Good morning,

We supply mobile observation stations to builders of forestry and fire-service vehicles. They want an unarmed, battery-electric, fixed-wing camera aircraft in each station, to watch fire edges and search burnt ground where there is no runway. We would take 300 a year.

It should fly for 3 hours on a charge at an average draw of 190 W, and cruise at 55 km/h or more so that it makes headway in wind. Span is 2 m and take-off mass 5.5 kg, which suits our launch cord. That elastic cord ends in a ring of 5 mm wire. Gusts and recoveries reach 6 g; please keep a factor of 1.5 on top. Crews must get the aircraft back in clearings between trees, on stony ground, with the camera unhurt, and also after the main battery has failed.

The vehicle's locker has a floor of 1,150 by 550 mm. One person should ready the aircraft from there with one hand tool. The vehicle charges at 16.8 V and 10 A, for a 14.4 V supply. Our camera block measures 52 x 32 x 40 mm and weighs 95 g; its lens is 28 mm across and stands out 11.5 mm. It must look all round, and from level to straight down. Expect -10 to 40 °C, light rain and dust.

The vehicle builders' price leaves €2,500 for each airframe, without electronics, battery and camera.

We understand that you have milling, turning, welding, sheet-metal work, routing, laser cutting, vacuum forming and plastic printing in house, and suppliers for castings, composite lay-up, rubber, mouldings, springs and circuit boards. Please tell us early which of these points you can't meet.

Kind regards

## Design

**Three hours fix the battery**

The flight needs 190 W x 3 h = 570 Wh. With 3.5 Ah cells, four in series give 14.4 V and twelve in parallel 42 Ah, so 605 Wh. Eleven in parallel would give only 554 Wh. The pack of 48 cells weighs 2.35 kg, so the rest of the aircraft has to be light. My tally of pieces still comes to about 6.2 kg, and I size the structure for that.

The wing has 0.60 m². At 65 km/h it carries 6.2 kg at a lift coefficient of 0.5, which leaves room to slow down.

**No tail, and the camera in front**

A conventional tail would sit about 0.75 m behind the wing's centre of lift, 2.5 times the mean chord of 0.30 m. That makes the aircraft about 1.3 m long, so the locker would force another joint, with control lines through it. A flying wing needs no boom. It measures 1,030 mm from the nose to the tips of the folded propeller.

The price of this layout is a narrow range for the centre of mass. I estimate it 7% of the mean chord ahead of the neutral point, so the battery has a hard stop and only one position. Two elevons steer, and a fin stands at each wing joint.

A propeller in the nose would turn in front of the camera, so it goes to the tail. Its radius is 178 mm, but the axis lies only 145 mm above the ground. Fixed blades would strike first in a landing, so they fold.

**Splitting the wing for the locker**

Two half wings of 1 m would fit the locker. Their joint would lie in the middle, where the battery and electronics are, and would carry 112 N m at 9 g. Joints 247 mm out carry 180 N x 0.32 m = 58 N m. So there is a 486 mm centre section and two panels.

Each panel slides onto two carbon tubes, 16 x 13 and 8 x 6 mm, both 804 mm long. The larger alone would bear 58 N m / 218 mm³ = 265 MPa, which the tube's rated strength must exceed. One cone-point M4 screw from below draws each panel home and clamps the fin. The servo plug mates as the panel slides home, and the antenna plug as the fin does.

**Wing skins at this price**

Hand-laid glass or carbon skins would be stiffer, but each needs hours of labour. The airframe price decides for vacuum-formed ASA, 0.5 mm thick on the panels and about 1 mm on the body.

On the panels, sheet this thin buckles if it is left free, so there it is bonded to a moulded foam grid. The bending goes into carbon caps of 8 x 1 mm on a plywood web. Where the joiner ends, 33 N m over 27 mm between the caps gives 1.2 kN, or about 150 MPa before the skins take their small share. The tips meet the ground, so their cores are solid foam.

**Thrust and steering**

The outrunner turns 600 rpm/V and needs no gearbox. At 7,500 rpm a pitch of 254 mm gives 32 m/s, well above cruise. Its peak of 0.85 N m takes about 53 A, and the controller is rated for 80 A. Scoops under the belly feed cooling air, which leaves through openings under the motor and through its aluminium mount.

An elevon of 348 x 55 mm at 30 m/s and full throw has a hinge moment of about 0.15 N m, taking a coefficient of 0.25. Horn and servo arm are nearly equal in length, so the servo sees about the same, at most 0.17 N m with the elevon down. It gives 0.2 continuously and 0.51 at peak. A 2 mm steel rod joins them, and an aramid strip is both hinge and gap seal.

**Coming down between trees**

A belly landing at 13 m/s brings over 500 J and needs a long approach over the trees. If the supplier confirms a drag coefficient of 1.5, a 1.75 m parachute sinks at 5.2 m/s, which leaves 84 J.

A foam skid takes that energy. At 0.24 MPa its flat sole of 264 x 50 mm pushes with 3.2 kN, so it crushes about 27 mm of its 80. With the foam's hardening I expect 30 to 40 mm and 70 to 85 g. The camera ball hangs 64 mm above the ground and the launch hook 63, so both stay clear in a level landing on flat ground. With 40 mm crushed, stones over 23 mm reach the hook, so the skid must be deeper. How high are yours? Pads and a ribbed block pass the load from the thin belly to the frames.

The hatch is held by a hook at its rear edge and a pin at its front. The pilot chute's 15 N puts about 9 N on the pin. The latch servo can pull with 0.2 N m / 8 mm = 25 N in mid-stroke, and with 19 N at the ends. A separate backup battery feeds it, so the parachute opens without the main one.

**The camera ball**

Pan and tilt motors drive directly, and a slip ring lets pan turn without end. The ball is 94 mm across and hangs on rubber grommets. In a landing these would let it sink too far, so the frame's ears come to rest on two ledges after 1.5 mm.

**Frames, fittings and processes**

Bulkheads, ribs and trays are laser-cut plywood: light, cheap and without tools. Fittings that follow the curved skins are printed in PA12, since 300 a year would not repay a mould for each.

The nose shell is injection-moulded ASA. It is 149 mm deep but only about 130 wide, and sheet drawn that deep would thin too much. Motor mount, propeller yoke and spinner are aluminium, turned or milled. Motors, servos, carbon tubes, radios, parachute and blades are bought.

**Leads**

Battery power runs through a main key, a fuse and a contactor. The arming pin holds the contactor open, and a broken lead does the same. The charging socket stays live with the key out, so it has a cap and a 15 A fuse.

**Assembly and service**

The frame is built with most of its equipment and bonded into the lower shell; the upper shell closes it. Wing panels are closed the same way round their spars. Parachute and top hatches, motor controller, motor, battery and camera nose follow in that order, and the wings come last.

The battery comes out through the nose after three nose screws and two bar screws. It can also be charged in place under the rear hatch. The motor controller and its plugs are reached through a belly cover.

**Check against the brief**

- 3 hours at 190 W: missed. The extra mass raises the draw to about 190 x (6.2 / 5.5)^1.5 = 227 W; with the skid's drag I expect 2.5 hours. At 5.5 kg that becomes 2.5 x (6.2 / 5.5)^1.5 = 3.0 hours, with nothing to spare for cold or aged cells or the drag that a lower camera ball and a deeper skid add, so the next point's cure must go below 5.5 kg.
- 5.5 kg: missed, at an estimated 6.2 kg. The foam cores and plastic skins are the price of cheap forming. More than 0.7 kg must come out, first by laid-up glass skins on panels and body, as carbon would screen the satellite receiver and the fins' antennas; whether they save enough, and at what cost, has to be worked out. The model below has neither these skins nor the lower camera ball and deeper skid that the view and stony ground need, and I can't release it until all three are settled.
- Span 2 m: met, 2,000 mm.
- Cruise of 55 km/h: to be tested.
- 6 g with a factor of 1.5: not shown. The carbon's ratings, and sums for sockets, ribs and glue lines, are needed before a load test.
- Launch ring: met, with 5.8 mm clear between the hook's lip and its shoe for 5 mm wire. The hook's strength can't be worked out without your cord's pull.
- Landing with the camera unhurt: not met on stones over 24 mm, which reach the ball once 40 mm of the skid are crushed, so the skid must be deeper; otherwise to be tested. I estimate 290 g at the camera and 500 N on the pan bearings, and have no rating for either; I need yours for the camera and the motor maker's before release. From about 10 degrees nose up, the tail meets the ground too.
- Recovery without the main battery: provided for, to be tested.
- Clearings: open. The parachute's opening height and drift have to be worked out.
- Locker: met for the largest piece, 1,030 x 488 mm; panels, fins and joiners have to lie above it. How high is the locker?
- One tool: met, a 2 mm hex key for both lock screws. Whether one person manages is to be tried.
- Charger: met above 0 °C, with 4 x 4.2 = 16.8 V and 10 A on a 15 A fuse; 42 Ah takes a little over 4 hours. Colder cells must be warmed first.
- Camera block: met; it needs a radius of 36.5 mm, its lens 40 mm, and the ball has 45.5 mm inside; the lens ends 2.5 mm behind the window.
- View: partly missed. Pan is endless and tilt reaches straight down. At level the nose's rim shades the upper part of the picture, and straight astern body and skid hide everything down to 32 degrees below level. The ball must hang lower, by what the lens's widest angle asks, and the skid grow as much, beyond what stones ask, which adds drag. Astern, is it enough for you if the aircraft turns to look?
- Temperature, rain and dust: to be tested. The rear hatch has a gasket and the belly has drains, but the scoops let in rain and dust, so bare boards need a coating.
- 300 a year: the processes in the model suit it. Laid-up skins would be 6 x 300 = 1,800 pieces a year, and whether a supplier can lay up so many must still be checked.
- €2,500: not costed. Formed skins, laser-cut plywood and printed fittings serve it; laid-up skins would work against it.

design.py (build123d, millimetres) builds the pieces and their assembly, and ends with product, the parts list, where each made piece names the folder of its shop programs. Its other words: bodies: what moves as one, the first standing still; joins: how the copies of a body hold; joints: a tree, each at 0 in the pose drawn; after: joints that move first; holds_by: the pair that keeps a setting, or hand, or load; loose: taken away before the rest moves; stops: copies that meet at the end of a range; loops: pins that close a linkage; cables: drawn only; order: each copy with the way it comes from, and how far; show: about six seconds of the product at work; comes_out: pulls right out; along: threaded on before the wire is fixed; yearly: how many are made in a year; spec: the ratings, loads, sizes and flows of such a product; turn: leaves its place by turning; drives: what moves each axis; balances: it walks, flies, swims or balances. Part 1 of 4:

FILE: design.py
"""Electric flying-wing camera UAV.

x points forward from the trailing edge at the wing joint, y to the left wing, z up from the chord plane.
Shells are drawn about that datum, all other pieces about their own. hand is 1 on the left and -1 on the right;
side is 1 above the chord and -1 below.
"""
import functools
import math
from bisect import bisect
from itertools import accumulate

from build123d import *


# ---------------------------------------------------------------- outer shape
DATUM_Z = 145                                 # chord plane above the floor
TAIL_END, NOSE_SEAM, NOSE_TIP = -165, 544, 693
JOINT_Y, FIN_T, TIP_Y = 243, 4, 1000
PANEL_Y = JOINT_Y + FIN_T
# Fuselage: x, half width, top, bottom, fullness above and below (2 is an ellipse). Belly
FUSELAGE = [(TAIL_END, 33, 33, 33, 2, 2), (-121, 39, 38, 38, 2.1, 2.1), (-50, 47, 46, 46, 2.2, 2.3), (15, 55, 53, 53, 2.3, 2.4),
            (100, 63, 61, 61, 2.4, 2.5), (200, 69, 66, 65, 2.4, 2.6), (300, 71, 67, 66, 2.4, 2.6), (420, 70, 66, 65, 2.4, 2.6),
            (530, 66, 60, 61, 2.4, 2.7), (580, 62, 54, 54, 2.4, 2.9), (620, 56, 46, 44, 2.3, 3.1), (650, 47, 37, 36, 2.2, 3),
            (672, 35, 26, 28, 2.1, 2.6), (686, 21, 15, 18, 2, 2.2), (691, 11, 8, 10, 2, 2), (NOSE_TIP, 3, 2, 3, 2, 2)]
# Wings: y, x of trailing and leading edge, z of both, height above and below the chord. Underside
CENTRE_WING = [(30, -40, 484, 0, 0, 34, 20), (68, -20, 453, 0, 0, 33, 18), (100, -11, 425, 0, 0, 32, 16), (150, -5, 383, 0, 0, 30, 13),
               (200, -2, 353, 0, 0, 29, 12), (JOINT_Y, 0, 339, 0, 0, 28, 11)]
PANEL = [(PANEL_Y, 0, 338, 0, 0, 28, 11), (290, 2, 332, 1, 0, 27, 11), (345, 6, 338, 3, 0, 26, 11), (405, 11, 346, 5, -1, 25, 11),
         (445, 11, 336, 6, -2, 24, 11), (500, 4, 315, 7, -3, 23, 10), (600, -10, 274, 8, -4, 21, 9), (700, -23, 230, 9, -5, 18, 8),
         (800, -37, 181, 10, -6, 15, 7), (875, -47, 141, 11, -7, 13, 6), (920, -53, 114, 12, -6, 11, 5), (955, -57, 82, 13, -3, 8, 4),
         (980, -60, 44, 13, 1, 5, 3), (994, -61, 4, 14, 6, 3.4, 2.4), (TIP_Y, -62, -36, 14, 11, 2, 1.8)]
# Reflexed section: share of the chord, share of the height above and below
STATIONS = (0, 0.005, 0.02, 0.05, 0.1, 0.2, 0.3, 0.4, 0.5, 0.65, 0.8, 0.92, 1)
ORDINATES = {1: (0, 0.16, 0.34, 0.55, 0.75, 0.95, 1, 0.96, 0.86, 0.6, 0.31, 0.11, 0),
             -1: (0, 0.24, 0.48, 0.71, 0.87, 0.98, 1, 0.97, 0.89, 0.72, 0.46, 0.2, 0)}
# Fin: corners of the blade, then the fillet that runs forward onto the wing
FIN_CORNERS = [(-20, -34), (-116, -35), (-137, 159), (-37, 158), (-5, 126)]
FIN_RADII = (7, 3, 22)
FIN_FILLET = [(23, 96), (56, 65), (85, 48), (120, 37), (170, 31)]
FIN_KEEL = [(25, -28), (70, -16), (115, -10)]
FIN_EDGE_R, FIN_SKIN = 1, 0.5                 # a sandwich: two skins on a frame, whose bay is filled with foam
FIN_CORE_T = FIN_T - 2 * FIN_SKIN
FIN_RIM, FIN_BAY_END, FIN_BAY_R, FIN_CORE_PLAY = 7, 70, 3.5, 0.2
FIN_BAY = [(-110, -28), (0, -26), (FIN_BAY_END, -9), (FIN_BAY_END, 46), (40, 69), (-42, 151), (-129, 152)]
FIN_WINDOWS = (168, 194), (226, 243), (278, 312)

WING_SKIN, BODY_SKIN = 0.5, {1: 0.88, -1: 1.05}   # the body's mean wall; the belly, which a landing presses together, is the thicker
BOND = 0.15                                   # glue line
UNDER_SHELL = {side: wall + BOND for side, wall in BODY_SKIN.items()}
UNDER_BOTH = max(UNDER_SHELL.values())        # for what is bonded to both shells; the glue fills the rest
RIM, NOSE_RIM = 0.09, 0.25                     # each skin stops so far short of the parting; the wings' leading edge has a wider glue line
LAND = RIM + WING_SKIN                        # half the thickness of the trailing edge
DRAFT, BLEND_HIGH, BLEND_WIDE = 2, 4, 12
SEAM, NOSE_GAP = 0.2, 0.6                     # the seam behind the nose has room for the gate on the nose shell's rim

# ---------------------------------------------------------------- frame
PLY, SPAR_T, SPAR_CAP = 3, 3, (8, 1)          # a carbon cap above and below the web
MAIN_TUBE, REAR_TUBE = (210, 10), (110, 5.5)  # x, z of the joiners
MAIN_D, REAR_D = 16, 8                        # joiners; sleeves and sockets are 2 larger
SOCKET_END, JOINER_L, JOINER_PAD = 403, 804, 1.5
CENTRE_RIB_Y = 135
SOCKET_RIB_X, SOCKET_RIB_T = (92, 228), 6
SPAR_X, SPAR_END, SPAR_TENON = 190, 910, (0, 16)   # the web is tenoned into the root rib
SPAR_SPLICE, SPLICE_L = (2, 12), 12           # its inner part ends in a tongue that passes the socket rib at half height and goes on into the outer part
SPAR_HOLES, SPAR_HOLE_PITCH = (14,) * 7 + (12,) * 5 + (10,) * 3 + (8,) * 2, 24   # lighten its outer part
CORE_NOSE, CORE_TAIL_T, CORE_PLAY = 4, 4, 0.4   # the cores begin so far behind the leading edge, and end so thick
CORE_WEB, CORE_NOSE_WALL, CORE_PITCH = 3, 9, (22, 25)   # their webs along the span; the pitch inboard and outboard of the elevon's root
CORE_RIBS = 253, 395, 494, 632, 709, 858, 897   # the y of those across it
CORE_ROOT_WEBS = (102.5, 102.5), (117.5, 117.5), (139, 140), (160, 163), (198.5, 198.5), (221.5, 221.5)   # in the first bay: beside the sockets and the servo's lead
CELL_LEAST, CELL_CORNER, TIP_CORE_END = 20, 2.5, 988   # the smallest cell, in mm2 within its round corners
SEAM_TAPE, SEAM_LAP, TONGUE_T = 0.2, 9, 1.3   # tape behind the leading edges' seams, tongues behind the fuselage's
TAIL_FRAME_X, HEEL_FRAME_X, SPAR_FRAME_X, CRADLE_X, FRONT_FRAME_X = -12, 134, 198, 305.5, 477
LONGERON_Y, LONGERON_Z, LONGERON_X, LONGERON_TIE_Z = 50, (-18, 24), (96, 504), 6   # above that height it runs on into the nose ring
FLOOR_Z, FLOOR_HALF, FLOOR_END = -25, 30, -84
SHELF_Z, SHELF_HALF, TRAY_HALF = 14, 34, 21
TAB_W = 24
PLUG_X, PLUG_Z, PLUG_SIZE = 150, 7, (20, 8, 12)
HOLDER_SIZE, PLUG_FLOAT = (23, 11), 0.8       # a socket floats so far each way in its holder
LOCK_X, LOCK_Y, LOCK_Z, LOCK_W, LOCK_T, LOCK_PLAY = 260, 224, 6, 16, 4, 0.8
LOCK_BORE, LOCK_SINK, LOCK_DRAW = 3, 9, 1.2   # the tongue's countersink lies so far outboard of the screw, whose cone draws the panel home
LOCK_SCREW, LOCK_TIP, LOCK_INSERT, LOCK_ROOF = (4, 10), 1, (5, 6), (0.3, 4.5)   # the roof's gap over the tongue, and its thickness
SKID_X, SKID_SOLE, SKID_T, SKID_CORNER = (HEEL_FRAME_X, 470), (150, 445), 25, 20
TRAY_PAD, TRAY_PAD_XS = (80, 40, 8), (213, 311.5, 394)
HEEL_TOP, HEEL_WALL, HEEL_CELLS = -41, 1.2, 5
HOOK_X, HOOK_T, HOOK_ROOT_Z, HOOK_THROAT, HOOK_TONGUE, SHOE_W = 508, 3, (-64, -70), 6, 6, 20   # the cord's ring lies at HOOK_X
INLET, SCOOP_X, SCOOP_H, OUTLET = (14, 58, 24, 42), (6, 72), 13, (-148, -110, 11, 27)   # cooling air, on each side of the belly
DRAIN_Y = SKID_T + 6                          # beside the skid
DRAINS, DRAIN_D = [(127, 0), *((x, y) for x in (190, 420) for y in (-DRAIN_Y, DRAIN_Y))], 4.4
PITOT_AT, PITOT_MAST, PITOT_Z, PITOT_L = (368, 110), (18, 7), -32, 72
PILOT = {2.2: 1.7, 2.9: 2.3}                  # holes for screws that cut their own thread

# ---------------------------------------------------------------- elevons
ELEVON_Y, ELEVON_WALL, ELEVON_GAP, ELEVON_END_GAP, BAY_CORNER = (501, 849), 0.9, 0.5, 1.5, 3.2
HINGE_AT, SWEEP = (40, 642, 11.5), 8          # the hinge at the horn, and its sweep
TAPE_T, TAPE_REACH = 0.3, 9
ELEVON_BEVEL, ELEVON_NOSE, SERVO_THROW = 29, 2, 23
# Across the hinge, along it and up from it:
HORN_HOLE, HORN_BASE, HORN_T, HORN_BORE = (-5, 19.5), (-20, -2), 2, 1.55
SERVO_SHAFT, SERVO_ARM, ARM_Y, ARM_T = (38, -3), 19, 4, 2.4
SERVO_CASE, SERVO_Y, SERVO_LUG = (30, 30.5, 10), 10, 3.5   # thin wing servo
ARM_SLOT, ARM_SLOT_W = (24, 58), 6
SERVO_BAY = (18, 74, -4, 48)
COVER_SCREWS = [(x, y) for x in (23, 69) for y in (1, 43)]
ROD_D, ROD_BEND, CLEVIS_L, CLEVIS_THREAD = 2, 3, 23, 9

# ---------------------------------------------------------------- hatches: x from, x to, half width at each end, corner radius
CHUTE_LID, CHUTE_OPENING = (246, 440, 53, 54, 20), (252, 430, 41, 41, 10)
REAR_LID, REAR_OPENING = (21, 197, 45, 54, 18), (30, 187, 34, 42, 12)
LID_GAP, LID_STEP, LID_PROUD, LID_MARGIN = 0.2, 1.2, 2.2, 4
BAY_X, BAY_HALF, BAY_FLOOR, BAY_WALL, BAY_DRAFT, BAY_FLANGE, CANOPY_TOP = (283, 408), 38, 3, 0.85, 3.5, (6.5, 48.5, 0.75), 52
FLANGE_T = 1.5
KNUCKLE_R, KNUCKLE_W, KNUCKLE_WRAP, KNUCKLE_PLAY = (6.7, 10.2), 20, 100, 0.3   # the lid's hook, about the lid's rear edge
LID_OPEN, LID_AWAY, TETHER_EYE = 90, 120, (17, -7.5)   # at that angle the hook is clear of its keeper
KNUCKLE_SCREW_X, LUG_X, LID_SCREW_Y, LID_PAD = 259, 422, 8, 2   # the lid's screws
LID_TIE = (298, 44)                           # a hole on each side, for the thread that ties the bridle until the lid opens
PILOT_CHUTE_X, PILOT_CHUTE_D = 352, 56
GASKET_INSET, GASKET_T, GASKET_GROOVE = (5.5, 7.5), 1.5, 1.1   # under the rear lid
LATCH_Z, LATCH_TIP, LATCH_SHAFT, LATCH_TRAVEL = 48, 418, (467, 8), 9
LATCH_GUIDE, LATCH_BUSH, CARRIER_SCREWS, CARRIER_PEG = (427, 447), (3, 2.1), [(-21, 32), (-7, 32)], (-14, 38)
MAGNET_XS, MAGNET_DEPTH = (39, 178), 6
TAIL_OPENING, TAIL_LAP, TAIL_SCREWS = (-104, -18, 24, 31, 6), 4, [(x, hand * y) for x, y in ((-99, 17), (-24, 24)) for hand in (1, -1)]   # a hatch in the belly
FRAME_SCREW_X, ARMING_X = 4, -28
BRIDLE_EXIT_X, BRIDLE_WING, BRIDLE_NOSE_X, FAIRLEAD = 292, (126, 177), 535, (7.6, 3.6)
BRIDLE_BLOCK_W, BRIDLE_ACCESS, BRIDLE_PIN, BRIDLE_PIN_SIZE = 16, 14, (526.8, 47), (4, 16)

# ---------------------------------------------------------------- battery and electronics
CELL_PITCH, CELL_ROWS, BATTERY_WRAP = 18.6, (5, 4, 3), 1   # 18650 cells, twelve across and four long
BATTERY_X, BATTERY_BOTTOM = (204, 480.5), -53   # puts the centre of mass about 7% of the chord ahead of the neutral point
BATTERY_PLUG_Z, BATTERY_PLUG, BATTERY_SOCKET_L = -13, (22, 11), 18
BAR_SCREW, BAR_T, BAR_SPACER, BAR_PAD, CRADLE_LIP_Y = (46, -36), 4, 4, 5, 41.5   # the bar's pad is squeezed by 30%
RAIL_T, RAIL_Z = 2, (-16, -6)
KEY_AT, KEY_SIZE, CHARGE_AT, CHARGE_SIZE = (143, -19), (22, 12, 18), (143, 3), (14, 7, 10)   # the main key and the charging socket, under the rear lid
FUSE_AT, FUSE_HOLDER, FUSE_SIZE = (143, 21), (14, 7, 10), (10.9, 3.8, 12)   # a mini blade fuse
BOARD_SIZE, BOARD_HOLES, BOARD_X, BOARD_T, DAMPER_H = (90, 60), (82, 52), 78, 1.6, 10
# The board's sockets: the edge that each faces, and its place along that edge from the middle
BOARD_PLUGS = {"power": ("right", -24), "right wing": ("right", 4), "camera": ("right", 24), "radio": ("left", -28), "video": ("left", -14),
               "backup": ("left", -3), "latch": ("left", 12), "left wing": ("left", 26), "motor": ("rear", -12),
               "satellite": ("front", -10), "airspeed": ("front", 11)}
# Bought units: x and y of the middle, z of the underside, length, width, height
UNITS = {"Motor controller": (-48, 0, FLOOR_Z - 14, 70, 32, 14), "Power module": (100, -15, FLOOR_Z + PLY, 30, 24, 14),
         "Motor contactor": (45, -15, FLOOR_Z + PLY, 44, 24, 14), "Command radio": (40, 15, FLOOR_Z + PLY, 50, 28, 12),
         "Video transmitter": (102, 15, FLOOR_Z + PLY, 50, 28, 14), "Backup battery": (174, 20, SHELF_Z + PLY, 42, 16, 12),
         "Satellite receiver": (175, -10, SHELF_Z + PLY, 38, 38, 12)}
AIRSPEED_AT, AIRSPEED_SIZE = (163, LONGERON_Y, 26), (22, 18, 8)   # on the left longeron
ANTENNA_AT, ANTENNA_SIZE = (-78, 88), (10, 76, 1.5)   # upright in each fin, on the inside of its left skin
COAX_AT, COAX_GROOVE, COAX_BEND = (88, 3), 2, 35
COAX_SOCKET, COAX_FLANGE, COAX_PIN, COAX_HOLDER = (6, 9), (8, 1), (3.5, 4), 12   # the socket's thread is M6 x 0.75
COMPASS_AT, COMPASS_SIZE = (319, PLY - JOINT_Y, 2.5), (12, 12, 3)   # far from the hatch's magnets and the power leads

# ---------------------------------------------------------------- drive
MOTOR_D, MOTOR_L, MOTOR_SHAFT, MOTOR_CROSS = 42, 50, 5, 25
MOUNT_T, MOUNT_SPIGOT, MOUNT_CIRCLE, TAIL_BORE, TAIL_RING_L = 3, 1.5, 54.6, 44.5, 10
VENT_D, VENT_CIRCLE, MOUNT_BORE, MOUNT_BEVEL, M3_CLEAR, EDGE_BREAK = 8, 30, 10, 1, 3.4, 0.3
DUCT_END, DUCT_HALF, DUCT_WALL = -110, 9.5, 1.3   # takes the motor's leads past its bell; 7 high, so that their three plugs pass abreast
PHASE_PLUG, PHASE_PIN, PHASE_PITCH, PHASE_PLUG_Z = (5.5, 14), (4, 6), 7, -30
PROP_X, PROP_R, BLADE_PIN_R, PROP_PITCH = -179, 178, 20, 254   # 14 x 10 inch, 8 mm roots on 3 mm bolts
YOKE_X, YOKE_SIZE, YOKE_CORNER, BLADE_ROOT, BLADE_PIN_D = (-184, -171), (54, 16), 2, (9, 8), 3
SPINNER_R, SPINNER_L = 15.4, 28
# Blade: radius, chord, thickness, sweep, rake
BLADE = [(44, 17, 5.5, 0, -1), (60, 23, 4, 0, -2), (80, 27, 3.2, 0, -3), (110, 26, 2.6, 0, -5), (140, 21, 2, -1, -8), (162, 14, 1.5, -3, -10),
         (173, 8, 1.2, -5, -11), (PROP_R, 3, 1, -6, -12)]

# ---------------------------------------------------------------- camera nose
BALL_AT, BALL_R, BALL_HALF, BALL_WALL, BALL_GAP = (617, 0, -34), 47, 25, 1.5, 0.8
TILT_POSE, TILT_RANGE = 30, (-10, 90)
NOSE_WALL, NOSE_RING_X, NOSE_RING_T, SPIGOT_X, COLLAR_L, NOSE_WEB_X, NOSE_WEB_T = 1.5, 522, 3.2, 531.5, 6, 568, 3
NOSE_SCREW_X, NOSE_SCREWS, NOSE_PLUG = 537.5, [(14, -58), (-14, -58), (14, 57)], (34, 24)   # y, and z of the seat
GATE_RELIEF_W = 20                            # in the nose ring's face, for what is left of the nose shell's gate
BRIDGE_Z, PAN_PLATE, PAN_MOTOR, TILT_MOTOR = 49.5, 3.5, (35, 15), (28, 14)
SLIP_RING_Z, LEAD_CHANNEL = (54.5, 57.5, 72.5), (5.2, 2)   # the rotor's end, the capsule's two ends; the leads' way in the bridge
BUMP_Z, BUMP_GAP = (25, 33), 1.5
EAR_X, EAR_Y, DOME_X, DOME_R, DOME_REAR = (-3, 5), 25, -5, 75.5, -20   # the gimbal frame's two ears, and the dome between them
LEDGE_Y, LEDGE_T, HOOP_X, YOKE_ROOM = 19.5, 5, (-10, 4), 35            # the bump stop's ledges under those ears
GIMBAL_SWING = 5                              # leaning ahead by so many degrees, the gimbal's ears pass the ledges
BRIDGE_KEEL_Z, BRIDGE_CLEAR = 44.8, 1         # the pan bridge's keels, and how far they stay off the ball
TILT_STOP_R, TILT_STOP_PAST = 22, 15          # the ball's pin meets the posts 3 degrees beyond the range
PAN_CIRCLE, TILT_ROTOR_CIRCLE, TILT_STATOR_CIRCLE = 19, 12, 19
CHEEK_SCREWS, CHEEK_ARM_T = [(-7, 48.3), (7, 48.3)], 3.5
GROMMETS = [(y, z) for y in (-11, 11) for z in (44, 64)]
WINDOW_D, WINDOW_X = 34, 40
CAMERA_SIZE, CAMERA_SCREWS, BALL_SCREWS = (52, 32, 40), [(-18, -12), (-18, 12)], [(-8, -29), (-8, 29)]
CAMERA_RIB_X, CAMERA_RIB_Z, CAMERA_RIB_T, CAMERA_PLAY = 3, 17, 2, 0.3   # the ball's ribs under the camera and ahead of it

HANDS = 1, -1
UP, DOWN, AHEAD, AFT, LEFT, RIGHT = (0, 0, 1), (0, 0, -1), (1, 0, 0), (-1, 0, 0), (0, 1, 0), (0, -1, 0)
FLOOR_OF = Align.CENTER, Align.CENTER, Align.MIN
CUT, KEEP = Mode.SUBTRACT, Mode.INTERSECT


# ================================================================ the outer shape
def between(rows, s):
    """The row at s, on curves that pass through the given rows and never overshoot them."""
    rates = [[(v - u) / (b[0] - a[0]) for u, v in zip(a, b)] for a, b in zip(rows, rows[1:])]
    slopes = [rates[0], *([2 * p * q / (p + q) if p * q > 0 else 0 for p, q in zip(a, b)] for a, b in zip(rates, rates[1:])), rates[-1]]
    k = min(max(bisect([r[0] for r in rows], s) - 1, 0), len(rows) - 2)
    h = rows[k + 1][0] - rows[k][0]
    t = (s - rows[k][0]) / h
    if not 0 <= t <= 1:
        end = k + (t > 1)
        return [v + p * (s - rows[end][0]) for v, p in zip(rows[end], slopes[end])]
    return [(1 + 2 * t) * (1 - t) ** 2 * a + t * (1 - t) ** 2 * h * p + t * t * (3 - 2 * t) * b + t * t * (t - 1) * h * q
            for a, b, p, q in zip(rows[k], rows[k + 1], slopes[k], slopes[k + 1])]


def steps(a, b, count):
    return [a + (b - a) * k / count for k in range(count + 1)]


def spaced(rows, a, b, count, column):
    """Stations from a to b, at even steps along the outline that the column gives."""
    fine = steps(a, b, 600)
    edge = [between(rows, s)[column] for s in fine]
    run = [0, *accumulate(math.hypot(fine[1] - fine[0], q - p) for p, q in zip(edge, edge[1:]))]
    return [a, *(fine[bisect(run, s)] for s in steps(0, run[-1], count)[1:-1]), b]


def curve(points):
    return Edge.make_spline(points, parameters=list(range(len(points))))


def lines(*points):
    return [Edge.make_line(a, b) for a, b in zip(points, points[1:])]


def sin(degrees):
    return math.sin(math.radians(degrees))


def cos(degrees):
    return math.cos(math.radians(degrees))


def circle_of(d, count, start=0):
    return [(d / 2 * cos(start + 360 * k / count), d / 2 * sin(start + 360 * k / count)) for k in range(count)]


@functools.cache
def wing_row(y):
    return between(CENTRE_WING if abs(y) < JOINT_Y + FIN_T / 2 else PANEL, abs(y))


def chord_z(x, y):
    _, te, le, z_te, z_le, _, _ = wing_row(y)
    return z_te + (z_le - z_te) * (x - te) / (le - te)


def wing_height(u, y, side):
    """The skin's height over the chord, at the share u of the chord from the leading edge."""
    shape = between([(math.sqrt(s), o) for s, o in zip(STATIONS, ORDINATES[side])], math.sqrt(max(u, 0)))[1]
    land = LAND if abs(y) > JOINT_Y + FIN_T / 2 else LAND * (1 - (1 - u) ** 8)
    return land + shape * (wing_row(y)[5 if side > 0 else 6] - LAND)


def skin_z(x, y, side, depth=0.0):
    """Height of the wing's upper or lower surface, or of the surface that lies depth inside it."""
    _, te, le, *_ = wing_row(y)
    h, ahead = (wing_height((le - p) / (le - te), y, side) for p in (x, x + 0.1))
    return chord_z(x, y) + side * (h - depth * math.hypot(1, 1.1 * (ahead - h) / 0.1))


def wing_point(u, y, side):
    """A point of the wing's surface. Toward the fuselage it swells into a blend."""
    _, te, le, *_ = wing_row(y)
    x, h = le - u * (le - te), wing_height(u, y, side)
    if y < CENTRE_WING[2][0]:
        _, half, top, bottom, n_top, n_bottom = between(FUSELAGE, x)
        high, n = (top, n_top) if side > 0 else (bottom, n_bottom)
        near = min(max((half * (1 - ((h + BLEND_HIGH) / high) ** n) ** (1 / n) + BLEND_WIDE - y) / (2 * BLEND_WIDE), 0), 1)
        swell = 2 * BLEND_HIGH * near ** 2 * (3 - 2 * near) * (1 - u ** 40)
        lean = math.degrees(math.atan2(wing_height(u + 1e-6, y, side) - h, 1e-6 * (le - te))) if u else 90
        x, h = x + swell * sin(lean), h + swell * cos(lean)
    return Vector(x, y, chord_z(x, y) + side * h)


def aerofoil(y, side, wall=0.0):
    """One side of the wing's section from leading to trailing edge, wall inside the surface."""
    last, points = 0.998 if wall else 1, []
    height = lambda p: side * (p.Z - chord_z(p.X, y))
    while wall and last > 0.6 and height(wing_point(last, y, side)) < wall + (0.25 if wall > WING_SKIN else RIM + 0.01):
        last -= 0.001
    for t in steps(0, 150, 24):
        u = last * (1 - cos(t)) / (1 - cos(150))
        p = wing_point(u, y, side)
        if wall:
            along = (wing_point(u + 1e-5, y, side) - p).normalized()
            out = Vector(side * along.Z, 0, -side * along.X) if t else Vector(1, 0, 0)
            inner = p - out * wall * min(math.hypot(1, (wing_point(u, y + 0.1, side) - p).dot(out) / 0.1), 3 if wall > WING_SKIN else 1.6)
            x = min(inner.X, points[-1].X - 0.08) if t else inner.X
            p = Vector(x, y, chord_z(x, y) + side * (max(height(inner), 0.25, height(points[0]) * (1 - u)) if t else height(p)))
        points.append(p)
    return points


def on_chord(p, lift=0.0):
    return Vector(p.X, p.Y, chord_z(p.X, p.Y) + lift)


def wing_half(ys, side, wall=0.0, past=0.0):
    """The solid on one side of the chord; it reaches past the chord by past."""
    wires = []
    for y in ys:
        p = aerofoil(y, side, wall)
        back = [on_chord(p[-1], -side * past), on_chord(p[0], -side * past), p[0]]
        wires.append(Wire([curve(p), *lines(p[-1], *(back if past else back[:2]))]))
    return Solid.make_loft(wires)


def wing_layer(sections, side, depths):
    """A layer between two depths under the wing's surface; a section is (y, x from, x to)."""
    wires = []
    for y, x0, x1 in sections:
        a, b = ([Vector(x, y, skin_z(x, y, side, d)) for x in steps(x0, x1, 4)] for d in depths)
        wires.append(Wire([curve(a), *lines(a[-1], b[-1]), curve(b[::-1]), *lines(b[0], a[0])]))
    return Solid.make_loft(wires)


def hull_row(x, depth=0.0):
    row, ahead = between(FUSELAGE, x), between(FUSELAGE, x + 0.1)
    return [x, *(max(row[i] - depth * math.hypot(1, (ahead[i] - row[i]) / 0.1), 1) for i in (1, 2, 3)), *row[4:]]


def hull_point(x, side, angle, depth=0.0):
    """A point of the fuselage's section; angle runs from 0 on the left to 180 on the right."""
    _, half, top, bottom, n_top, n_bottom = hull_row(x, depth)
    high, n = (top, n_top) if side > 0 else (bottom, n_bottom)
    c, s = cos(angle), abs(sin(angle))
    r = (abs(c) ** n + s ** n) ** (-1 / n)
    return Vector(x, (half - math.tan(math.radians(DRAFT)) * high * r * s) * r * c, side * high * r * s)


def hull_z(x, y, side=1, depth=0.0):
    low, high = 0, 90
    for _ in range(20):
        low, high = ((low + high) / 2, high) if hull_point(x, side, (low + high) / 2, depth).Y > abs(y) else (low, (low + high) / 2)
    return hull_point(x, side, low, depth).Z


def hull_arc(x, side, depth=0.0):
    return [hull_point(x, side, angle, depth) for angle in steps(0, 180, 16)]


def hull_ring(x, depth=0.0):
    return Wire([Edge.make_spline(hull_arc(x, 1, depth)[:-1] + hull_arc(x, -1, depth)[:0:-1], periodic=True, parameters=list(range(33)))])


def hull(xs, depth=0.0):
    return Solid.make_loft([hull_ring(x, depth) for x in xs])


def hull_lining(xs):
    """Fills the fuselage up to the glue line under each shell."""
    arcs = [[hull_arc(x, side, UNDER_SHELL[side]) for side in (1, -1)] for x in xs]
    return Solid.make_loft([Wire([Edge.make_spline([low[0], *high[1:-1], *low[:0:-1]], periodic=True, parameters=list(range(33)))]) for high, low in arcs])


def hull_half(xs, side, depth=0.0):
    return Solid.make_loft([Wire([curve(p), *lines(p[-1], p[0])]) for p in (hull_arc(x, side, depth) for x in xs)])


def hull_layer(x0, x1, depths, side=1, flare=0.0):
    """A layer between two depths under the fuselage's surface; a negative depth lies outside. The first rises by flare toward x1."""
    wires = []
    for x in steps(x0, x1, 8):
        a, b = (hull_arc(x, side, d) for d in (depths[0] - flare * sin(90 * (x - x0) / (x1 - x0)), depths[1]))
        wires.append(Wire([curve(a), *lines(a[-1], b[-1]), curve(b[::-1]), *lines(b[0], a[0])]))
    return Solid.make_loft(wires)


@functools.cache
def centre_body(side, wall=0.0, over=0.0):
    """Half of the fuselage with the centre wing blended into it; over lengthens its open ends."""
    wing = wing_half([*range(36, 88, 4), 89, 96, 106, 120, 135, 150, 165, 180, 195, 210, 222, 233, JOINT_Y - SEAM + over], side, wall)
    return hull_half(steps(TAIL_END + SEAM - over, NOSE_SEAM - NOSE_GAP + over, 28), side, wall).fuse(wing, wing.mirror(Plane.XZ))


def hinge_x(y):
    return HINGE_AT[0] - (abs(y) - HINGE_AT[1]) * math.tan(math.radians(SWEEP))


def spar_x(y):
    return SPAR_X - (abs(y) - PANEL_Y - PLY) * math.tan(math.radians(SWEEP))


def hinge_frame(hand=1):
    """At the horn on the elevon's hinge: x across the hinge, y along it."""
    return Location((HINGE_AT[0], hand * HINGE_AT[1], HINGE_AT[2]), (0, 0, hand * SWEEP))


# ================================================================ features
def block(x0, x1, y0, y1, z0, z1, mode=Mode.ADD):
    add(Solid.make_box(x1 - x0, abs(y1 - y0), z1 - z0, Plane((x0, min(y0, y1), z0))), mode=mode)


def rod(a, b, d, mode=Mode.ADD):
    """A round boss or hole from a to b."""
    way = Vector(b) - Vector(a)
    add(Solid.make_cylinder(d / 2, way.length, Plane(a, z_dir=way)), mode=mode)


def lead_in(mouth, inward, d, size=0.4):
    """A chamfer at the mouth of a bore."""
    add(Solid.make_cone(d / 2 + size, d / 2 - 0.2, size + 0.2, Plane(mouth, z_dir=inward)), mode=CUT)


def prism(face, z0, z1, mode=Mode.ADD):
    extrude(face.moved(Location((0, 0, z0))), amount=z1 - z0, dir=(0, 0, 1), mode=mode)


def rounded(points, r):
    wire = Wire.make_polygon(points)
    return Face(wire.fillet_2d(r, wire.vertices()))


def oblong(x0, x1, y0, y1, r):
    return rounded([(x0, y0), (x1, y0), (x1, y1), (x0, y1)], r)


def disc(x, y, d):
    return Face(Wire.make_circle(d / 2, Plane((x, y, 0))))


def hatch_plan(hatch, inset=0.0):
    x0, x1, rear, front, r = hatch
    return rounded([(x0 + inset, inset - rear), (x1 - inset, inset - front), (x1 - inset, front - inset), (x0 + inset, rear - inset)], r - inset)


def handed(hand):
    if hand < 0:
        mirror(about=Plane.XZ, mode=Mode.REPLACE)


# ================================================================ skins
def either_side(x0, x1, y0, y1, r):
    return [oblong(x0, x1, *sorted((hand * y0, hand * y1)), r) for hand in HANDS]


def shell_openings(side):
    """What is routed out of a body shell, seen from above."""
    nose_holes = [disc(NOSE_SCREW_X, y, 7) for y, z in NOSE_SCREWS if z * side > 0]
    if side > 0:
        return [hatch_plan(CHUTE_OPENING), hatch_plan(REAR_OPENING), disc(ARMING_X, 0, 10.2), disc(FRAME_SCREW_X, 0, 4.2), disc(BRIDLE_NOSE_X, 0, FAIRLEAD[0] + 0.4),
                *(disc(BRIDLE_WING[0], hand * BRIDLE_WING[1], FAIRLEAD[0] + 0.4) for hand in HANDS), *nose_holes]
    (x, y), (long, wide) = PITOT_AT, PITOT_MAST
    return [hatch_plan(TAIL_OPENING), *either_side(*INLET, 5), *either_side(*OUTLET, 5), *(disc(*at, DRAIN_D) for at in DRAINS),
            *(disc(REAR_TUBE[0], hand * BRIDLE_WING[1], BRIDLE_ACCESS) for hand in HANDS), *(disc(LOCK_X, hand * LOCK_Y, 9) for hand in HANDS), *nose_holes,
            oblong(x - long / 2, x + long / 2, y - wide / 2, y + wide / 2, 3)]


def body_shell(side):
    with BuildPart() as shell:
        add(centre_body(side))
        split(bisect_by=Plane.XY.offset(side * RIM), keep=Keep.TOP if side > 0 else Keep.BOTTOM)
        add(centre_body(side, BODY_SKIN[side], 1), mode=CUT)
        extrude(shell_openings(side), amount=80, dir=(0, 0, side), mode=CUT)
    return shell.part


def make_upper_shell():
    return body_shell(1)


def make_lower_shell():
    return body_shell(-1)


def panel_stations():
    return spaced(PANEL, PANEL_Y + SEAM, TIP_Y, 40, 2)


BAY_Y = ELEVON_Y[0] - ELEVON_END_GAP, ELEVON_Y[1] + ELEVON_END_GAP


def elevon_bay():
    y0, y1 = BAY_Y
    return rounded([(-90, y0), (hinge_x(y0) + ELEVON_GAP, y0), (hinge_x(y1) + ELEVON_GAP, y1), (-90, y1)], BAY_CORNER)


def skin_opening(side):
    """The slot for the servo's arm above, the servo's bay below."""
    y = ARM_Y + ARM_T / 2
    face = oblong(*ARM_SLOT, y - ARM_SLOT_W / 2, y + ARM_SLOT_W / 2, 2.5) if side > 0 else oblong(*SERVO_BAY, 5)
    return face.moved(Location((0, 0, -HINGE_AT[2])) * hinge_frame())


def wing_skin(side, hand):
    sections, rim = [], lambda p, gap=RIM: on_chord(p, side * gap)
    for y in panel_stations():
        out, inner = aerofoil(y, side), aerofoil(y, side, WING_SKIN)
        inner[0] = on_chord(inner[0] + (out[0] - inner[0]) * 0.35, side * LAND)   # the sheet thins over the tool's edge
        sections.append(Wire([curve(out), *lines(out[-1], rim(out[-1]), rim(inner[-1]), inner[-1]), curve(inner[::-1]),
                              *lines(inner[0], rim(out[0] - (0.35, 0, 0), NOSE_RIM), rim(out[0], NOSE_RIM), out[0])]))
    with BuildPart() as skin:
        add(Solid.make_loft(sections))
        tip = aerofoil(TIP_Y, side, WING_SKIN / 2)[5:22:2]
        add(Solid.extrude(Face(Wire.make_polygon([*tip, rim(tip[-1], NOSE_RIM), rim(tip[0], NOSE_RIM)])), (0, -WING_SKIN, 0)))
        for opening in (elevon_bay(), skin_opening(side)):
            prism(opening, -30, 40, CUT)
        handed(hand)
    return skin.part


def make_left_upper_skin():
    return wing_skin(1, 1)


def make_left_lower_skin():
    return wing_skin(-1, 1)


def make_right_upper_skin():
    return wing_skin(1, -1)


def make_right_lower_skin():
    return wing_skin(-1, -1)


def nose_tape(ys, wall, hand):
    """Glass tape that laps both skins behind the seam of a leading edge"""
    wires = []
    for y in ys:
        faces = []
        for depth in (wall + 0.05, wall + 0.05 + SEAM_TAPE):
            top, bottom = (curve(aerofoil(y, side, depth)[:6]) for side in (1, -1))
            over, under = ([Vector(edge.geom_adaptor().Value(t)) for t in steps(0, 3.5, 7)] for edge in (top, bottom))
            faces.append([*over[:0:-1], (over[0] + under[0]) / 2, *under[1:]])
        a, b = faces
        wires.append(Wire([curve(a), *lines(a[-1], b[-1]), curve(b[::-1]), *lines(b[0], a[0])]))
    with BuildPart() as p:
        add(Solid.make_loft(wires))
        handed(hand)
    return p.part


def panel_tape(hand):
    return nose_tape(spaced(PANEL, PANEL_Y + PLY + 1, 960, 34, 2), WING_SKIN, hand)


def centre_tape(hand):
    return nose_tape(steps(84, JOINT_Y - PLY - 1, 12), BODY_SKIN[-1], hand)


# ================================================================ plywood frame
def plate(outline, thickness, *openings):
    with BuildPart() as p:
        prism(outline, 0, thickness)
        for opening in openings:
            prism(opening, 0, thickness, CUT)
    return p.part


def window(x0, x1, y0, y1):
    return Face(Wire.make_polygon([(x0, y0), (x1, y0), (x1, y1), (x0, y1)]))


def outline_between(top, bottom):
    return Face(Wire([Edge.make_spline(top), *lines(top[-1], bottom[-1]), Edge.make_spline(bottom[::-1]), *lines(bottom[0], top[0])]))


def rib_z(x, y, side, thickness=PLY):
    """The edge of the rib whose inner face lies at y."""
    wall = WING_SKIN + BOND if y > JOINT_Y else UNDER_SHELL[side]
    return side * min(side * skin_z(x, at, side, wall) for at in (y, y + thickness))


def rib(y, windows, *openings, nose=None, tail=None, thickness=PLY):
    """A rib; if no ends are given, from just behind the leading edge to where the wing is too thin."""
    nose = nose or min(wing_row(y)[2], wing_row(y + PLY)[2]) - 7
    tail = tail or math.ceil(wing_row(y)[1])
    while rib_z(tail, y, 1) - rib_z(tail, y, -1) < 2.5:
        tail += 1
    xs = [nose - (nose - tail) * (1 - cos(t)) for t in steps(0, 90, 14)]
    lightening = [rounded([(x, rib_z(x, y, side) - side * 4) for x, side in ((x0, -1), (x1, -1), (x1, 1), (x0, 1))], 2) for x0, x1 in windows]
    return plate(outline_between(*([(x, rib_z(x, y, side, thickness)) for x in xs] for side in (1, -1))), thickness, *lightening, *openings)


def tube_holes(play=2.2):
    return disc(*MAIN_TUBE, MAIN_D + play), disc(*REAR_TUBE, REAR_D + play)


def panel_hole(x, y, size, play=0.1):
    return window(x - size[0] / 2 - play, x + size[0] / 2 + play, y - size[1] / 2 - play, y + size[1] / 2 + play)


def lock_window(play):
    return panel_hole(LOCK_X, LOCK_Z + LOCK_T / 2, (LOCK_W, LOCK_T), play)


def make_centre_rib():
    return rib(CENTRE_RIB_Y, [(72, 96), (124, 192), (228, 290), (298, 355)], *tube_holes())


def make_joint_rib():
    return rib(JOINT_Y - PLY, [(168, 192), (282, 312)], *tube_holes(), panel_hole(PLUG_X, PLUG_Z, HOLDER_SIZE), lock_window(LOCK_PLAY), disc(*COAX_AT, COAX_SOCKET[0] + 0.2))


def make_root_rib():
    mortise = panel_hole(spar_x(PANEL_Y + PLY / 2), sum(SPAR_TENON) / 2, (SPAR_T + 0.6, SPAR_TENON[1] - SPAR_TENON[0]))
    return rib(PANEL_Y, [(284, 312)], *tube_holes(), panel_hole(PLUG_X, PLUG_Z, PLUG_SIZE), lock_window(0.15), mortise)


SOCKET_RIB_Y = SOCKET_END - SOCKET_RIB_T
SERVO_LEAD_WAY = [(PLUG_X, PANEL_Y + PLUG_SIZE[2], PLUG_Z), (153, SOCKET_RIB_Y, 4), (140, 494, 4), (119, 640, 5), (114, 656, 7)]


def make_socket_rib():
    """Carries the spar's load into both sockets. It keeps its whole depth between the caps, which pass it uncut, and bears 22 to 37 MPa there in a landing."""
    y, half = SOCKET_RIB_Y + SOCKET_RIB_T / 2, SPAR_CAP[0] / 2 + 0.6
    x, under = spar_x(y), WING_SKIN + BOND + SPAR_CAP[1] + 0.15
    caps = [window(x - half, x + half, *sorted((spar_z(y, side, under, SPAR_CAP[0]), side * 40))) for side in (1, -1)]
    return rib(SOCKET_RIB_Y, [], *tube_holes(), *caps, window(x - SPAR_T / 2 - 0.6, x + SPAR_T / 2 + 0.6, SPAR_SPLICE[0] - 0.1, SPAR_SPLICE[1] + 0.1), disc(*SERVO_LEAD_WAY[1][::2], 8),
               tail=SOCKET_RIB_X[0], nose=SOCKET_RIB_X[1], thickness=SOCKET_RIB_T)


END_RIB_YS = BAY_Y[0] - PLY - 0.2, BAY_Y[1] + 0.2


def end_rib(y):
    """Closes the wing beside the elevon."""
    return rib(y, [], nose=hinge_web_x(y + PLY) + PLY / 2)


def make_elevon_root_rib():
    return end_rib(END_RIB_YS[0])


def make_tip_rib():
    return end_rib(END_RIB_YS[1])


def make_socket_stop():
    """Closes a socket, so that its joiner can't creep out of the other wing."""
    return plate(oblong(-13, 13, -6, 6, 2), PLY)


def spar_z(y, side, depth, width, line_x=spar_x):
    """The level that lies depth under the skin all across a strip of that width."""
    return side * min(side * skin_z(line_x(y) + off, y, side, depth) for off in (-width / 2, width / 2))


def web_edge(y0, y1, *level):
    """An edge along a swept line; x runs along that line from y0."""
    return [((y - y0) / cos(SWEEP), spar_z(y, *level)) for y in steps(y0, y1, 24)]


def web_place(line_x, y0, thickness, hand):
    along = Vector(-sin(SWEEP), hand * cos(SWEEP), 0)
    return Location(Plane((line_x(y0), hand * y0, 0), along, along.cross(Vector(0, 0, 1))).offset(-thickness / 2))


SPAR_START = PANEL_Y + PLY + 0.35
HINGE_WEB_Y = (BAY_Y[0] + 0.1, BAY_Y[1] - 0.1)


def hinge_web_x(y):
    return hinge_x(y) + ELEVON_GAP + PLY / 2 + 0.2


SPLICE_AT, SPLICE_HALF = (SOCKET_END - SOCKET_RIB_T / 2 - SPAR_START) / cos(SWEEP), SOCKET_RIB_T / 2 + 0.3


def spar_web(x0, x1):
    """A length of the shear web between the caps."""
    under = WING_SKIN + BOND + SPAR_CAP[1] + 0.05
    return outline_between(*(web_edge(SPAR_START, SPAR_END, side, under, SPAR_CAP[0]) for side in (1, -1))) & window(x0, x1, -40, 40)


def make_root_spar():
    """From the root rib to the socket rib."""
    with BuildPart() as p:
        prism(spar_web(-1, SPLICE_AT - SPLICE_HALF), 0, SPAR_T)
        prism(window(-PLY, 1, *SPAR_TENON), 0, SPAR_T)
        prism(window(SPLICE_AT - SPLICE_HALF - 1, SPLICE_AT + SPLICE_HALF + SPLICE_L, *SPAR_SPLICE), 0, SPAR_T)
    return p.part

def make_spar():
    """From the socket rib to the tip; its fork takes the root spar's tongue. At 9 g the posts between its holes bear 4 MPa of shear."""
    start, (low, high) = SPLICE_AT + SPLICE_HALF, SPAR_SPLICE
    middle = lambda x: sum(spar_z(SPAR_START + x * cos(SWEEP), side, WING_SKIN, SPAR_T) for side in (1, -1)) / 2
    holes = [disc(x := start + (k + 2) * SPAR_HOLE_PITCH, middle(x), d) for k, d in enumerate(SPAR_HOLES)]
    return plate(spar_web(start, TIP_Y), SPAR_T, window(start - 1, start + SPLICE_L + 0.2, low - 0.1, high + 0.1), *holes)


def spar_cap(side):
    """Pultruded carbon strip, as it lies under the skin. At 9 g it bears 140 MPa where the joiner ends."""
    wide, thick = SPAR_CAP
    with BuildPart() as p:
        prism(outline_between(*(web_edge(SPAR_START, SPAR_END, side, WING_SKIN + BOND + more, wide) for more in (0, thick))), (SPAR_T - wide) / 2, (SPAR_T + wide) / 2)
        block(-1, 0.5, -20, 40, -wide, wide, CUT)
    return p.part


def make_hinge_web():
    return plate(outline_between(*(web_edge(*HINGE_WEB_Y, side, depth, PLY, hinge_web_x) for side, depth in ((1, WING_SKIN + TAPE_T + 0.1), (-1, WING_SKIN + BOND)))), PLY)


def core_tail(y):
    """Where the wing becomes too thin for a core."""
    x, under = wing_row(y)[1], WING_SKIN + BOND
    while skin_z(x, y, 1, under) - skin_z(x, y, -1, under) < CORE_TAIL_T:
        x += 0.2
    return x


def core_nose(y, rear):
    """Stations from the leading edge back to rear."""
    nose = wing_row(y)[2] - CORE_NOSE
    return [nose - (nose - rear) * t ** 1.8 for t in steps(0, 1, 10)]


def core_section(y, xs):
    top, bottom = ([Vector(x, y, skin_z(x, y, side, WING_SKIN + BOND)) for x in xs] for side in (1, -1))
    return Wire([curve(top), *lines(top[-1], bottom[-1]), curve(bottom[::-1]), *lines(bottom[0], top[0])])


def core_blank(front):
    """Fills the panel ahead of the spar's caps, or behind them."""
    clear = SPAR_CAP[0] / 2 + 0.2
    return Solid.make_loft([core_section(y, core_nose(y, spar_x(y) + clear) if front else steps(spar_x(y) - clear, core_tail(y), 10))
                            for y in steps(PANEL_Y + PLY + BOND, SPAR_END - 10 * front, 32)])


def beside(points, web, ys, way):
    """What lies of a cell's outline ahead of a web (way 1) or behind it (-1), with room for its round corners. The web is given by its x at both ys."""
    room = lambda p: way * (p.X - web[0] - (web[1] - web[0]) * (p.Y - ys[0]) / (ys[1] - ys[0])) - CORE_WEB / 2 - CELL_CORNER
    kept = []
    for p, q in zip(points, points[1:] + points[:1]):
        if room(p) >= 0:
            kept.append(p)
        if room(p) * room(q) < 0:
            kept.append(p + (q - p) * room(p) / (room(p) - room(q)))
    return kept


def core_cell(ys, *webs):
    """Between two ribs and the given webs; none where these leave it no room."""
    y0, y1 = (y + way * (CORE_WEB / 2 + CELL_CORNER) for y, way in zip(ys, (1, -1)))
    points = [Vector(-400, y0), Vector(400, y0), Vector(400, y1), Vector(-400, y1)]
    for web, way in webs:
        points = beside(points, web, ys, way)
    if len(points) < 3 or Face(Wire.make_polygon(points)).area < CELL_LEAST:
        return []
    plan = Face(Wire.make_polygon(points).offset_2d(CELL_CORNER)).moved(Location((0, 0, -12)))
    return [Solid.extrude_taper(plan, (0, 0, 43), 1)]


def core_cells(front):
    """Right through, with a degree of draft; their webs run beside the spar, or beside the sockets. Inboard they leave the skin free over about 18 mm,
    where it bears 9 MPa before it buckles, and outboard over 22, where it bears 6. The skins are bonded at 30 C, and the caps hold back their growth:
    50 C adds 3.4 MPa to what 6 g give, 1.8 at the socket rib and 1.3 at the elevon's root."""
    half, way, cells = CORE_WEB / 2, 1 if front else -1, []

    def limits(y, at_elevon):
        _, te, le, *_ = wing_row(y)
        while not front and skin_z(te, y, 1) - skin_z(te, y, -1) < CORE_TAIL_T + 2.5:
            te += 1
        edge = le - CORE_NOSE - CORE_NOSE_WALL if front else hinge_web_x(y) + PLY / 2 + half + 0.5 if at_elevon else te
        return spar_x(y) + way * (SPAR_CAP[0] / 2 + half + 0.2), edge

    for ys in zip(CORE_RIBS, CORE_RIBS[1:]):
        if not front and ys[0] < HINGE_AT[1] < ys[1]:   # the servo's bay
            continue
        ends = list(zip(*(limits(y, ELEVON_Y[0] < sum(ys) / 2 < ELEVON_Y[1]) for y in ys)))
        webs = sorted([*ends, *(web for web in CORE_ROOT_WEBS if ys[1] < SOCKET_END and min(ends) < web < max(ends))], reverse=not front)
        for a, b in zip(webs, webs[1:]):
            wide = max(abs(q - p) for p, q in zip(a, b))
            count = math.ceil(wide / CORE_PITCH[ys[1] > ELEVON_Y[0]] - 0.2)
            row = [(a[0] + way * off, a[1] + way * off) for off in steps(0, wide, count)]
            for near, far in zip(row, [*row[1:-1], None]):
                cells += core_cell(ys, (near, way), (b, -way), *[(far, -way)] * bool(far))
    return cells


def core_pockets(front):
    """Open from below, or right through."""
    up_to = lambda plan, z=35: Solid.extrude(plan.moved(Location((0, 0, -25))), (0, 0, 25 + z))
    root, play = PANEL_Y + PLY - 1, CORE_PLAY
    (x, z), r = (MAIN_TUBE, MAIN_D / 2 + 1 + play) if front else (REAR_TUBE, REAR_D / 2 + 1 + play)
    pockets = [up_to(window(x - r, x + r, root, SOCKET_RIB_Y), z + r),
               up_to(window(SOCKET_RIB_X[0] - play, SOCKET_RIB_X[1] + play, SOCKET_RIB_Y - play, SOCKET_END + PLY + play))]
    if front:
        return [*core_cells(front), *pockets, up_to(window(LOCK_X - 17, LOCK_X + 17, root, root + 10), LOCK_Z + LOCK_T + 1)]
    x0, x1, y0, y1 = SERVO_BAY
    ends, way = (END_RIB_YS[0] - play, END_RIB_YS[1] + PLY + play), [p[:2] for p in SERVO_LEAD_WAY]
    return [*core_cells(front), *pockets, up_to(window(PLUG_X - 16, PLUG_X + 16, root, way[0][1] + 8), PLUG_Z + 5),
            up_to(Face(Wire.make_polygon([(x - 3, y) for x, y in way] + [(x + 3, y) for x, y in way[::-1]])), PLUG_Z + 2.5),
            up_to(oblong(x0 - 5.5, x1 + 5.5, y0 - 5.5, y1 + 5.5, 6).moved(Location((0, 0, -HINGE_AT[2])) * hinge_frame())),
            up_to(Face(Wire.make_polygon([(-60, ends[1]), (-60, ends[0]), *((hinge_web_x(y) + PLY / 2 + 0.2, y) for y in ends)])))]


def core(front, hand):
    """A grid of rigid foam, 150 g/l, bonded to both skins."""
    with BuildPart() as p:
        add(core_blank(front))
        add(core_pockets(front), mode=CUT)
        handed(hand)
    return p.part


def make_left_front_core():
    return core(True, 1)


def make_left_rear_core():
    return core(False, 1)


def make_right_front_core():
    return core(True, -1)


def make_right_rear_core():
    return core(False, -1)


def tip_core(hand):
    """Solid foam from the spar's end outward, where the wing meets the ground."""
    with BuildPart() as p:
        add(Solid.make_loft([core_section(y, core_nose(y, core_tail(y))) for y in steps(SPAR_END + 1, TIP_CORE_END, 12)]))
        handed(hand)
    return p.part


def make_left_tip_core():
    return tip_core(1)


def make_right_tip_core():
    return tip_core(-1)


def frame_outline(x):
    """A bulkhead's edge, just inside the shells; its flat sides clear the sheet where that turns into the wing."""
    narrow = min((x, x + PLY), key=lambda at: hull_row(at)[1])
    half = round(hull_row(narrow)[1] - BODY_SKIN[-1] - 1.2, 1)
    top, bottom = ([Vector(p.Y, p.Z) for p in hull_arc(narrow, side, UNDER_SHELL[side])] for side in (1, -1))
    return Face(Wire([curve(top), *lines(top[-1], bottom[-1]), curve(bottom[::-1]), *lines(bottom[0], top[0])])) & window(-half, half, -80, 80)


def slot(y, z, width):
    return window(y - width / 2 - 0.1, y + width / 2 + 0.1, z - 0.1, z + PLY + 0.1)


def longeron_slots():
    return [window(hand * (LONGERON_Y - 0.1), hand * (LONGERON_Y + PLY + 0.1), LONGERON_Z[0] - 0.1, LONGERON_Z[1] + 0.1) for hand in HANDS]


def battery_section(grow=0.0):
    """Rows of cells nested in one another, under their wrap."""
    r, drop = CELL_PITCH / 2 + BATTERY_WRAP, CELL_PITCH * cos(30) * (len(CELL_ROWS) - 1)
    top, bottom = ((count - 1) * CELL_PITCH / 2 for count in (CELL_ROWS[0], CELL_ROWS[-1]))
    low = BATTERY_BOTTOM + r
    return Face(Wire.make_polygon([(-bottom, low), (bottom, low), (top, low + drop), (-top, low + drop)]).offset_2d(r + grow))


def make_tail_frame():
    return plate(frame_outline(TAIL_FRAME_X), PLY, slot(0, SHELF_Z, TAB_W), slot(0, FLOOR_Z, 2 * FLOOR_HALF),
                 oblong(-38, 38, FLOOR_Z + PLY + 5, SHELF_Z - 5, 8), oblong(-24, 24, SHELF_Z + PLY + 5, 39, 6), oblong(-25, 25, -40, FLOOR_Z - 5, 4))


def make_heel_frame():
    """Stands over the skid's heel and under the shelf."""
    return plate(frame_outline(HEEL_FRAME_X), PLY, *longeron_slots(), window(-70, 70, SHELF_Z, 80), oblong(-42, 42, FLOOR_Z + PLY + 2, SHELF_Z - 10, 6),
                 window(-FLOOR_HALF - 0.1, FLOOR_HALF + 0.1, FLOOR_Z - 0.1, 0))


def either_side_of_middle(y0, y1, z0, z1, r):
    return [oblong(*sorted((hand * y0, hand * y1)), z0, z1, r) for hand in HANDS]


def make_spar_frame():
    """Carries the battery's socket and its stop; stands over the skid."""
    return plate(frame_outline(SPAR_FRAME_X), PLY, *longeron_slots(), *(slot(0, z, TAB_W) for z in (SHELF_Z, FLOOR_Z, BATTERY_BOTTOM - PLY)), panel_hole(0, BATTERY_PLUG_Z, BATTERY_PLUG),
                 oblong(-40, 40, 27, 52, 8), *either_side_of_middle(18, 43, -16, 10, 6),
                 *(disc(hand * 36, -38, 14) for hand in HANDS), *either_side_of_middle(54.5, 63, -16, -2, 3))


def open_frame(x, top, *openings):
    """A bulkhead that ends at the height top, with a hole for the video lead outside each longeron."""
    return plate(frame_outline(x), PLY, *longeron_slots(), window(-70, 70, top, 80), *(disc(hand * 58.5, -8, 5) for hand in HANDS), *openings)


def battery_way(tray):
    """The battery slides through, on its tray and under two lips."""
    return battery_section(0.8), window(-CRADLE_LIP_Y, CRADLE_LIP_Y, -8, 40), window(-tray / 2 - 0.1, tray / 2 + 0.1, BATTERY_BOTTOM - PLY - 0.1, -40)


def make_battery_cradle():
    """Stands over the skid."""
    return open_frame(CRADLE_X, 20, *battery_way(2 * TRAY_HALF))


def make_front_frame():
    """Stands over the launch hook; notched for the nose ring's tongues."""
    inside = hull_point(FRONT_FRAME_X + PLY, 1, 8, UNDER_BOTH + TONGUE_T).Y - 0.3
    return open_frame(FRONT_FRAME_X, LONGERON_Z[1] + 5, *battery_way(TAB_W), *(disc(hand * BAR_SCREW[0], BAR_SCREW[1], 4.5) for hand in HANDS),
                      *(window(hand * inside, hand * 80, -SEAM_LAP - 0.2, SEAM_LAP + 0.2) for hand in HANDS))


def make_longeron():
    (low, high), (rear, front), tip = LONGERON_Z, LONGERON_X, NOSE_RING_X + 6
    outline = rounded([(rear, low), (front, low), (front, LONGERON_TIE_Z), (tip, LONGERON_TIE_Z), (tip, high), (rear, high)], 3)
    return plate(outline, PLY, *tube_holes(), *(oblong(x0, x1, low + 7, high - 7, 8) for x0, x1 in ((HEEL_FRAME_X + PLY + 3, 188), (232, 302), (312, 392), (402, FRONT_FRAME_X - 8))))


def make_battery_rail():
    """Keeps the battery in line from the front frame to the cradle."""
    return plate(window(CRADLE_X + PLY + 0.2, FRONT_FRAME_X - 0.2, *RAIL_Z), RAIL_T)


def make_battery_stop():
    """The battery's rim bears on it, and leaves the socket free."""
    return plate(battery_section(-1), PLY, oblong(-30, 30, -30, 10, 6), oblong(-16, 16, -44, -20, 6))


def tabbed(x0, x1, half, rear_tab):
    """A tray that ends in a tab through the bulkhead at x1, and through the one behind x0 if it has one there."""
    right = [(x0 - PLY, -TAB_W / 2), (x0, -TAB_W / 2)] * rear_tab + [(x0, -half), (x1, -half), (x1, -TAB_W / 2), (x1 + PLY, -TAB_W / 2)]
    return Face(Wire.make_polygon(right + [(x, -y) for x, y in right[::-1]]))


def board_holes():
    return [(BOARD_X + i * BOARD_HOLES[0] / 2, j * BOARD_HOLES[1] / 2) for i in (-1, 1) for j in (-1, 1)]


def make_avionics_shelf():
    """With the board off, the radios and the power module come out through its long window."""
    return plate(tabbed(TAIL_FRAME_X + PLY, SPAR_FRAME_X, SHELF_HALF, True), PLY, *(disc(x, y, 3.4) for x, y in board_holes()),
                 oblong(2, 20, -24, 24, 6), oblong(28, 130, -21, 21, 8), *(panel_hole(*at, size[1::-1]) for at, size in ((KEY_AT, KEY_SIZE), (CHARGE_AT, CHARGE_SIZE), (FUSE_AT, FUSE_HOLDER))))


def make_equipment_floor():
    return plate(tabbed(FLOOR_END, SPAR_FRAME_X, FLOOR_HALF, False), PLY, oblong(-74, -22, -14, 6, 8), oblong(-2, 68, -9, 9, 6), oblong(76, 122, -9, 9, 6),
                 oblong(HEEL_FRAME_X + PLY + 3, 190, -22, 22, 8))


def make_battery_tray():
    return plate(tabbed(SPAR_FRAME_X + PLY, FRONT_FRAME_X, TRAY_HALF, True), PLY)


def make_battery_bar():
    y, z = BAR_SCREW
    return plate(oblong(-y - 6, y + 6, z - 7, z + 7, 6), BAR_T, disc(-y, z, M3_CLEAR), disc(y, z, M3_CLEAR))


def make_battery_pad():
    return plate(oblong(-28, 28, BAR_SCREW[1] - 6, BAR_SCREW[1] + 6, 3), BAR_PAD)


def make_lock_tongue():
    """Its shoulders lie behind the panel's root rib. The lock screw's cone bears on the inner flank of its countersink,
    which takes up 0.9 either way in the stack of ribs and fin."""
    half, reach = LOCK_W / 2, PANEL_Y + PLY - LOCK_Y
    right = [(half - 2, -8), (half, -6), (half, reach), (half + 8, reach), (half + 8, reach + 8)]
    with BuildPart() as p:
        prism(Face(Wire.make_polygon(right + [(-x, y) for x, y in right[::-1]])), 0, LOCK_T)
        with Locations(Plane((0, LOCK_DRAW, 0), z_dir=DOWN)):
            CounterSinkHole(LOCK_BORE / 2, LOCK_SINK / 2, counter_sink_angle=90)
    return p.part


LOCK_SEAT_Z = LOCK_Z - LOCK_PLAY - LOCK_INSERT[1]
LOCK_TIP_Z = LOCK_Z + (LOCK_SINK - LOCK_TIP) / 2 - LOCK_DRAW


def make_lock_block():
    """Stands on the lower skin and bears on the joint rib; its roof holds the tongue down on the screw. Drawn about that screw, y outboard."""
    half, reach, (gap, thick) = LOCK_W / 2 + LOCK_PLAY, JOINT_Y - PLY - LOCK_Y, LOCK_ROOF
    floor, roof = max(skin_z(LOCK_X + x, LOCK_Y + y, -1, UNDER_SHELL[-1]) for x in (-12, 12) for y in (-8, reach)), LOCK_Z + LOCK_T + gap
    with BuildPart() as p:
        prism(oblong(-half - 3, half + 3, -8, reach, 2), floor, LOCK_Z - LOCK_PLAY)
        prism(oblong(-half - 3, half + 3, -8, 8, 2), floor, roof + thick)
        with BuildSketch(Plane.YZ):
            Polygon((-9, LOCK_Z - LOCK_PLAY), (9, LOCK_Z - LOCK_PLAY), (9, roof + 2), (7, roof), (-9, roof), align=None)
        extrude(amount=half, both=True, mode=CUT)
        rod((0, 0, floor), (0, 0, LOCK_Z), LOCK_INSERT[0], CUT)
        rod((0, 0, floor), (0, 0, LOCK_SEAT_Z), 9, CUT)
        prism(oblong(-half - 1, half + 1, 8.5, reach - 1.5, 2), floor + 1.5, LOCK_Z, CUT)
    return p.part
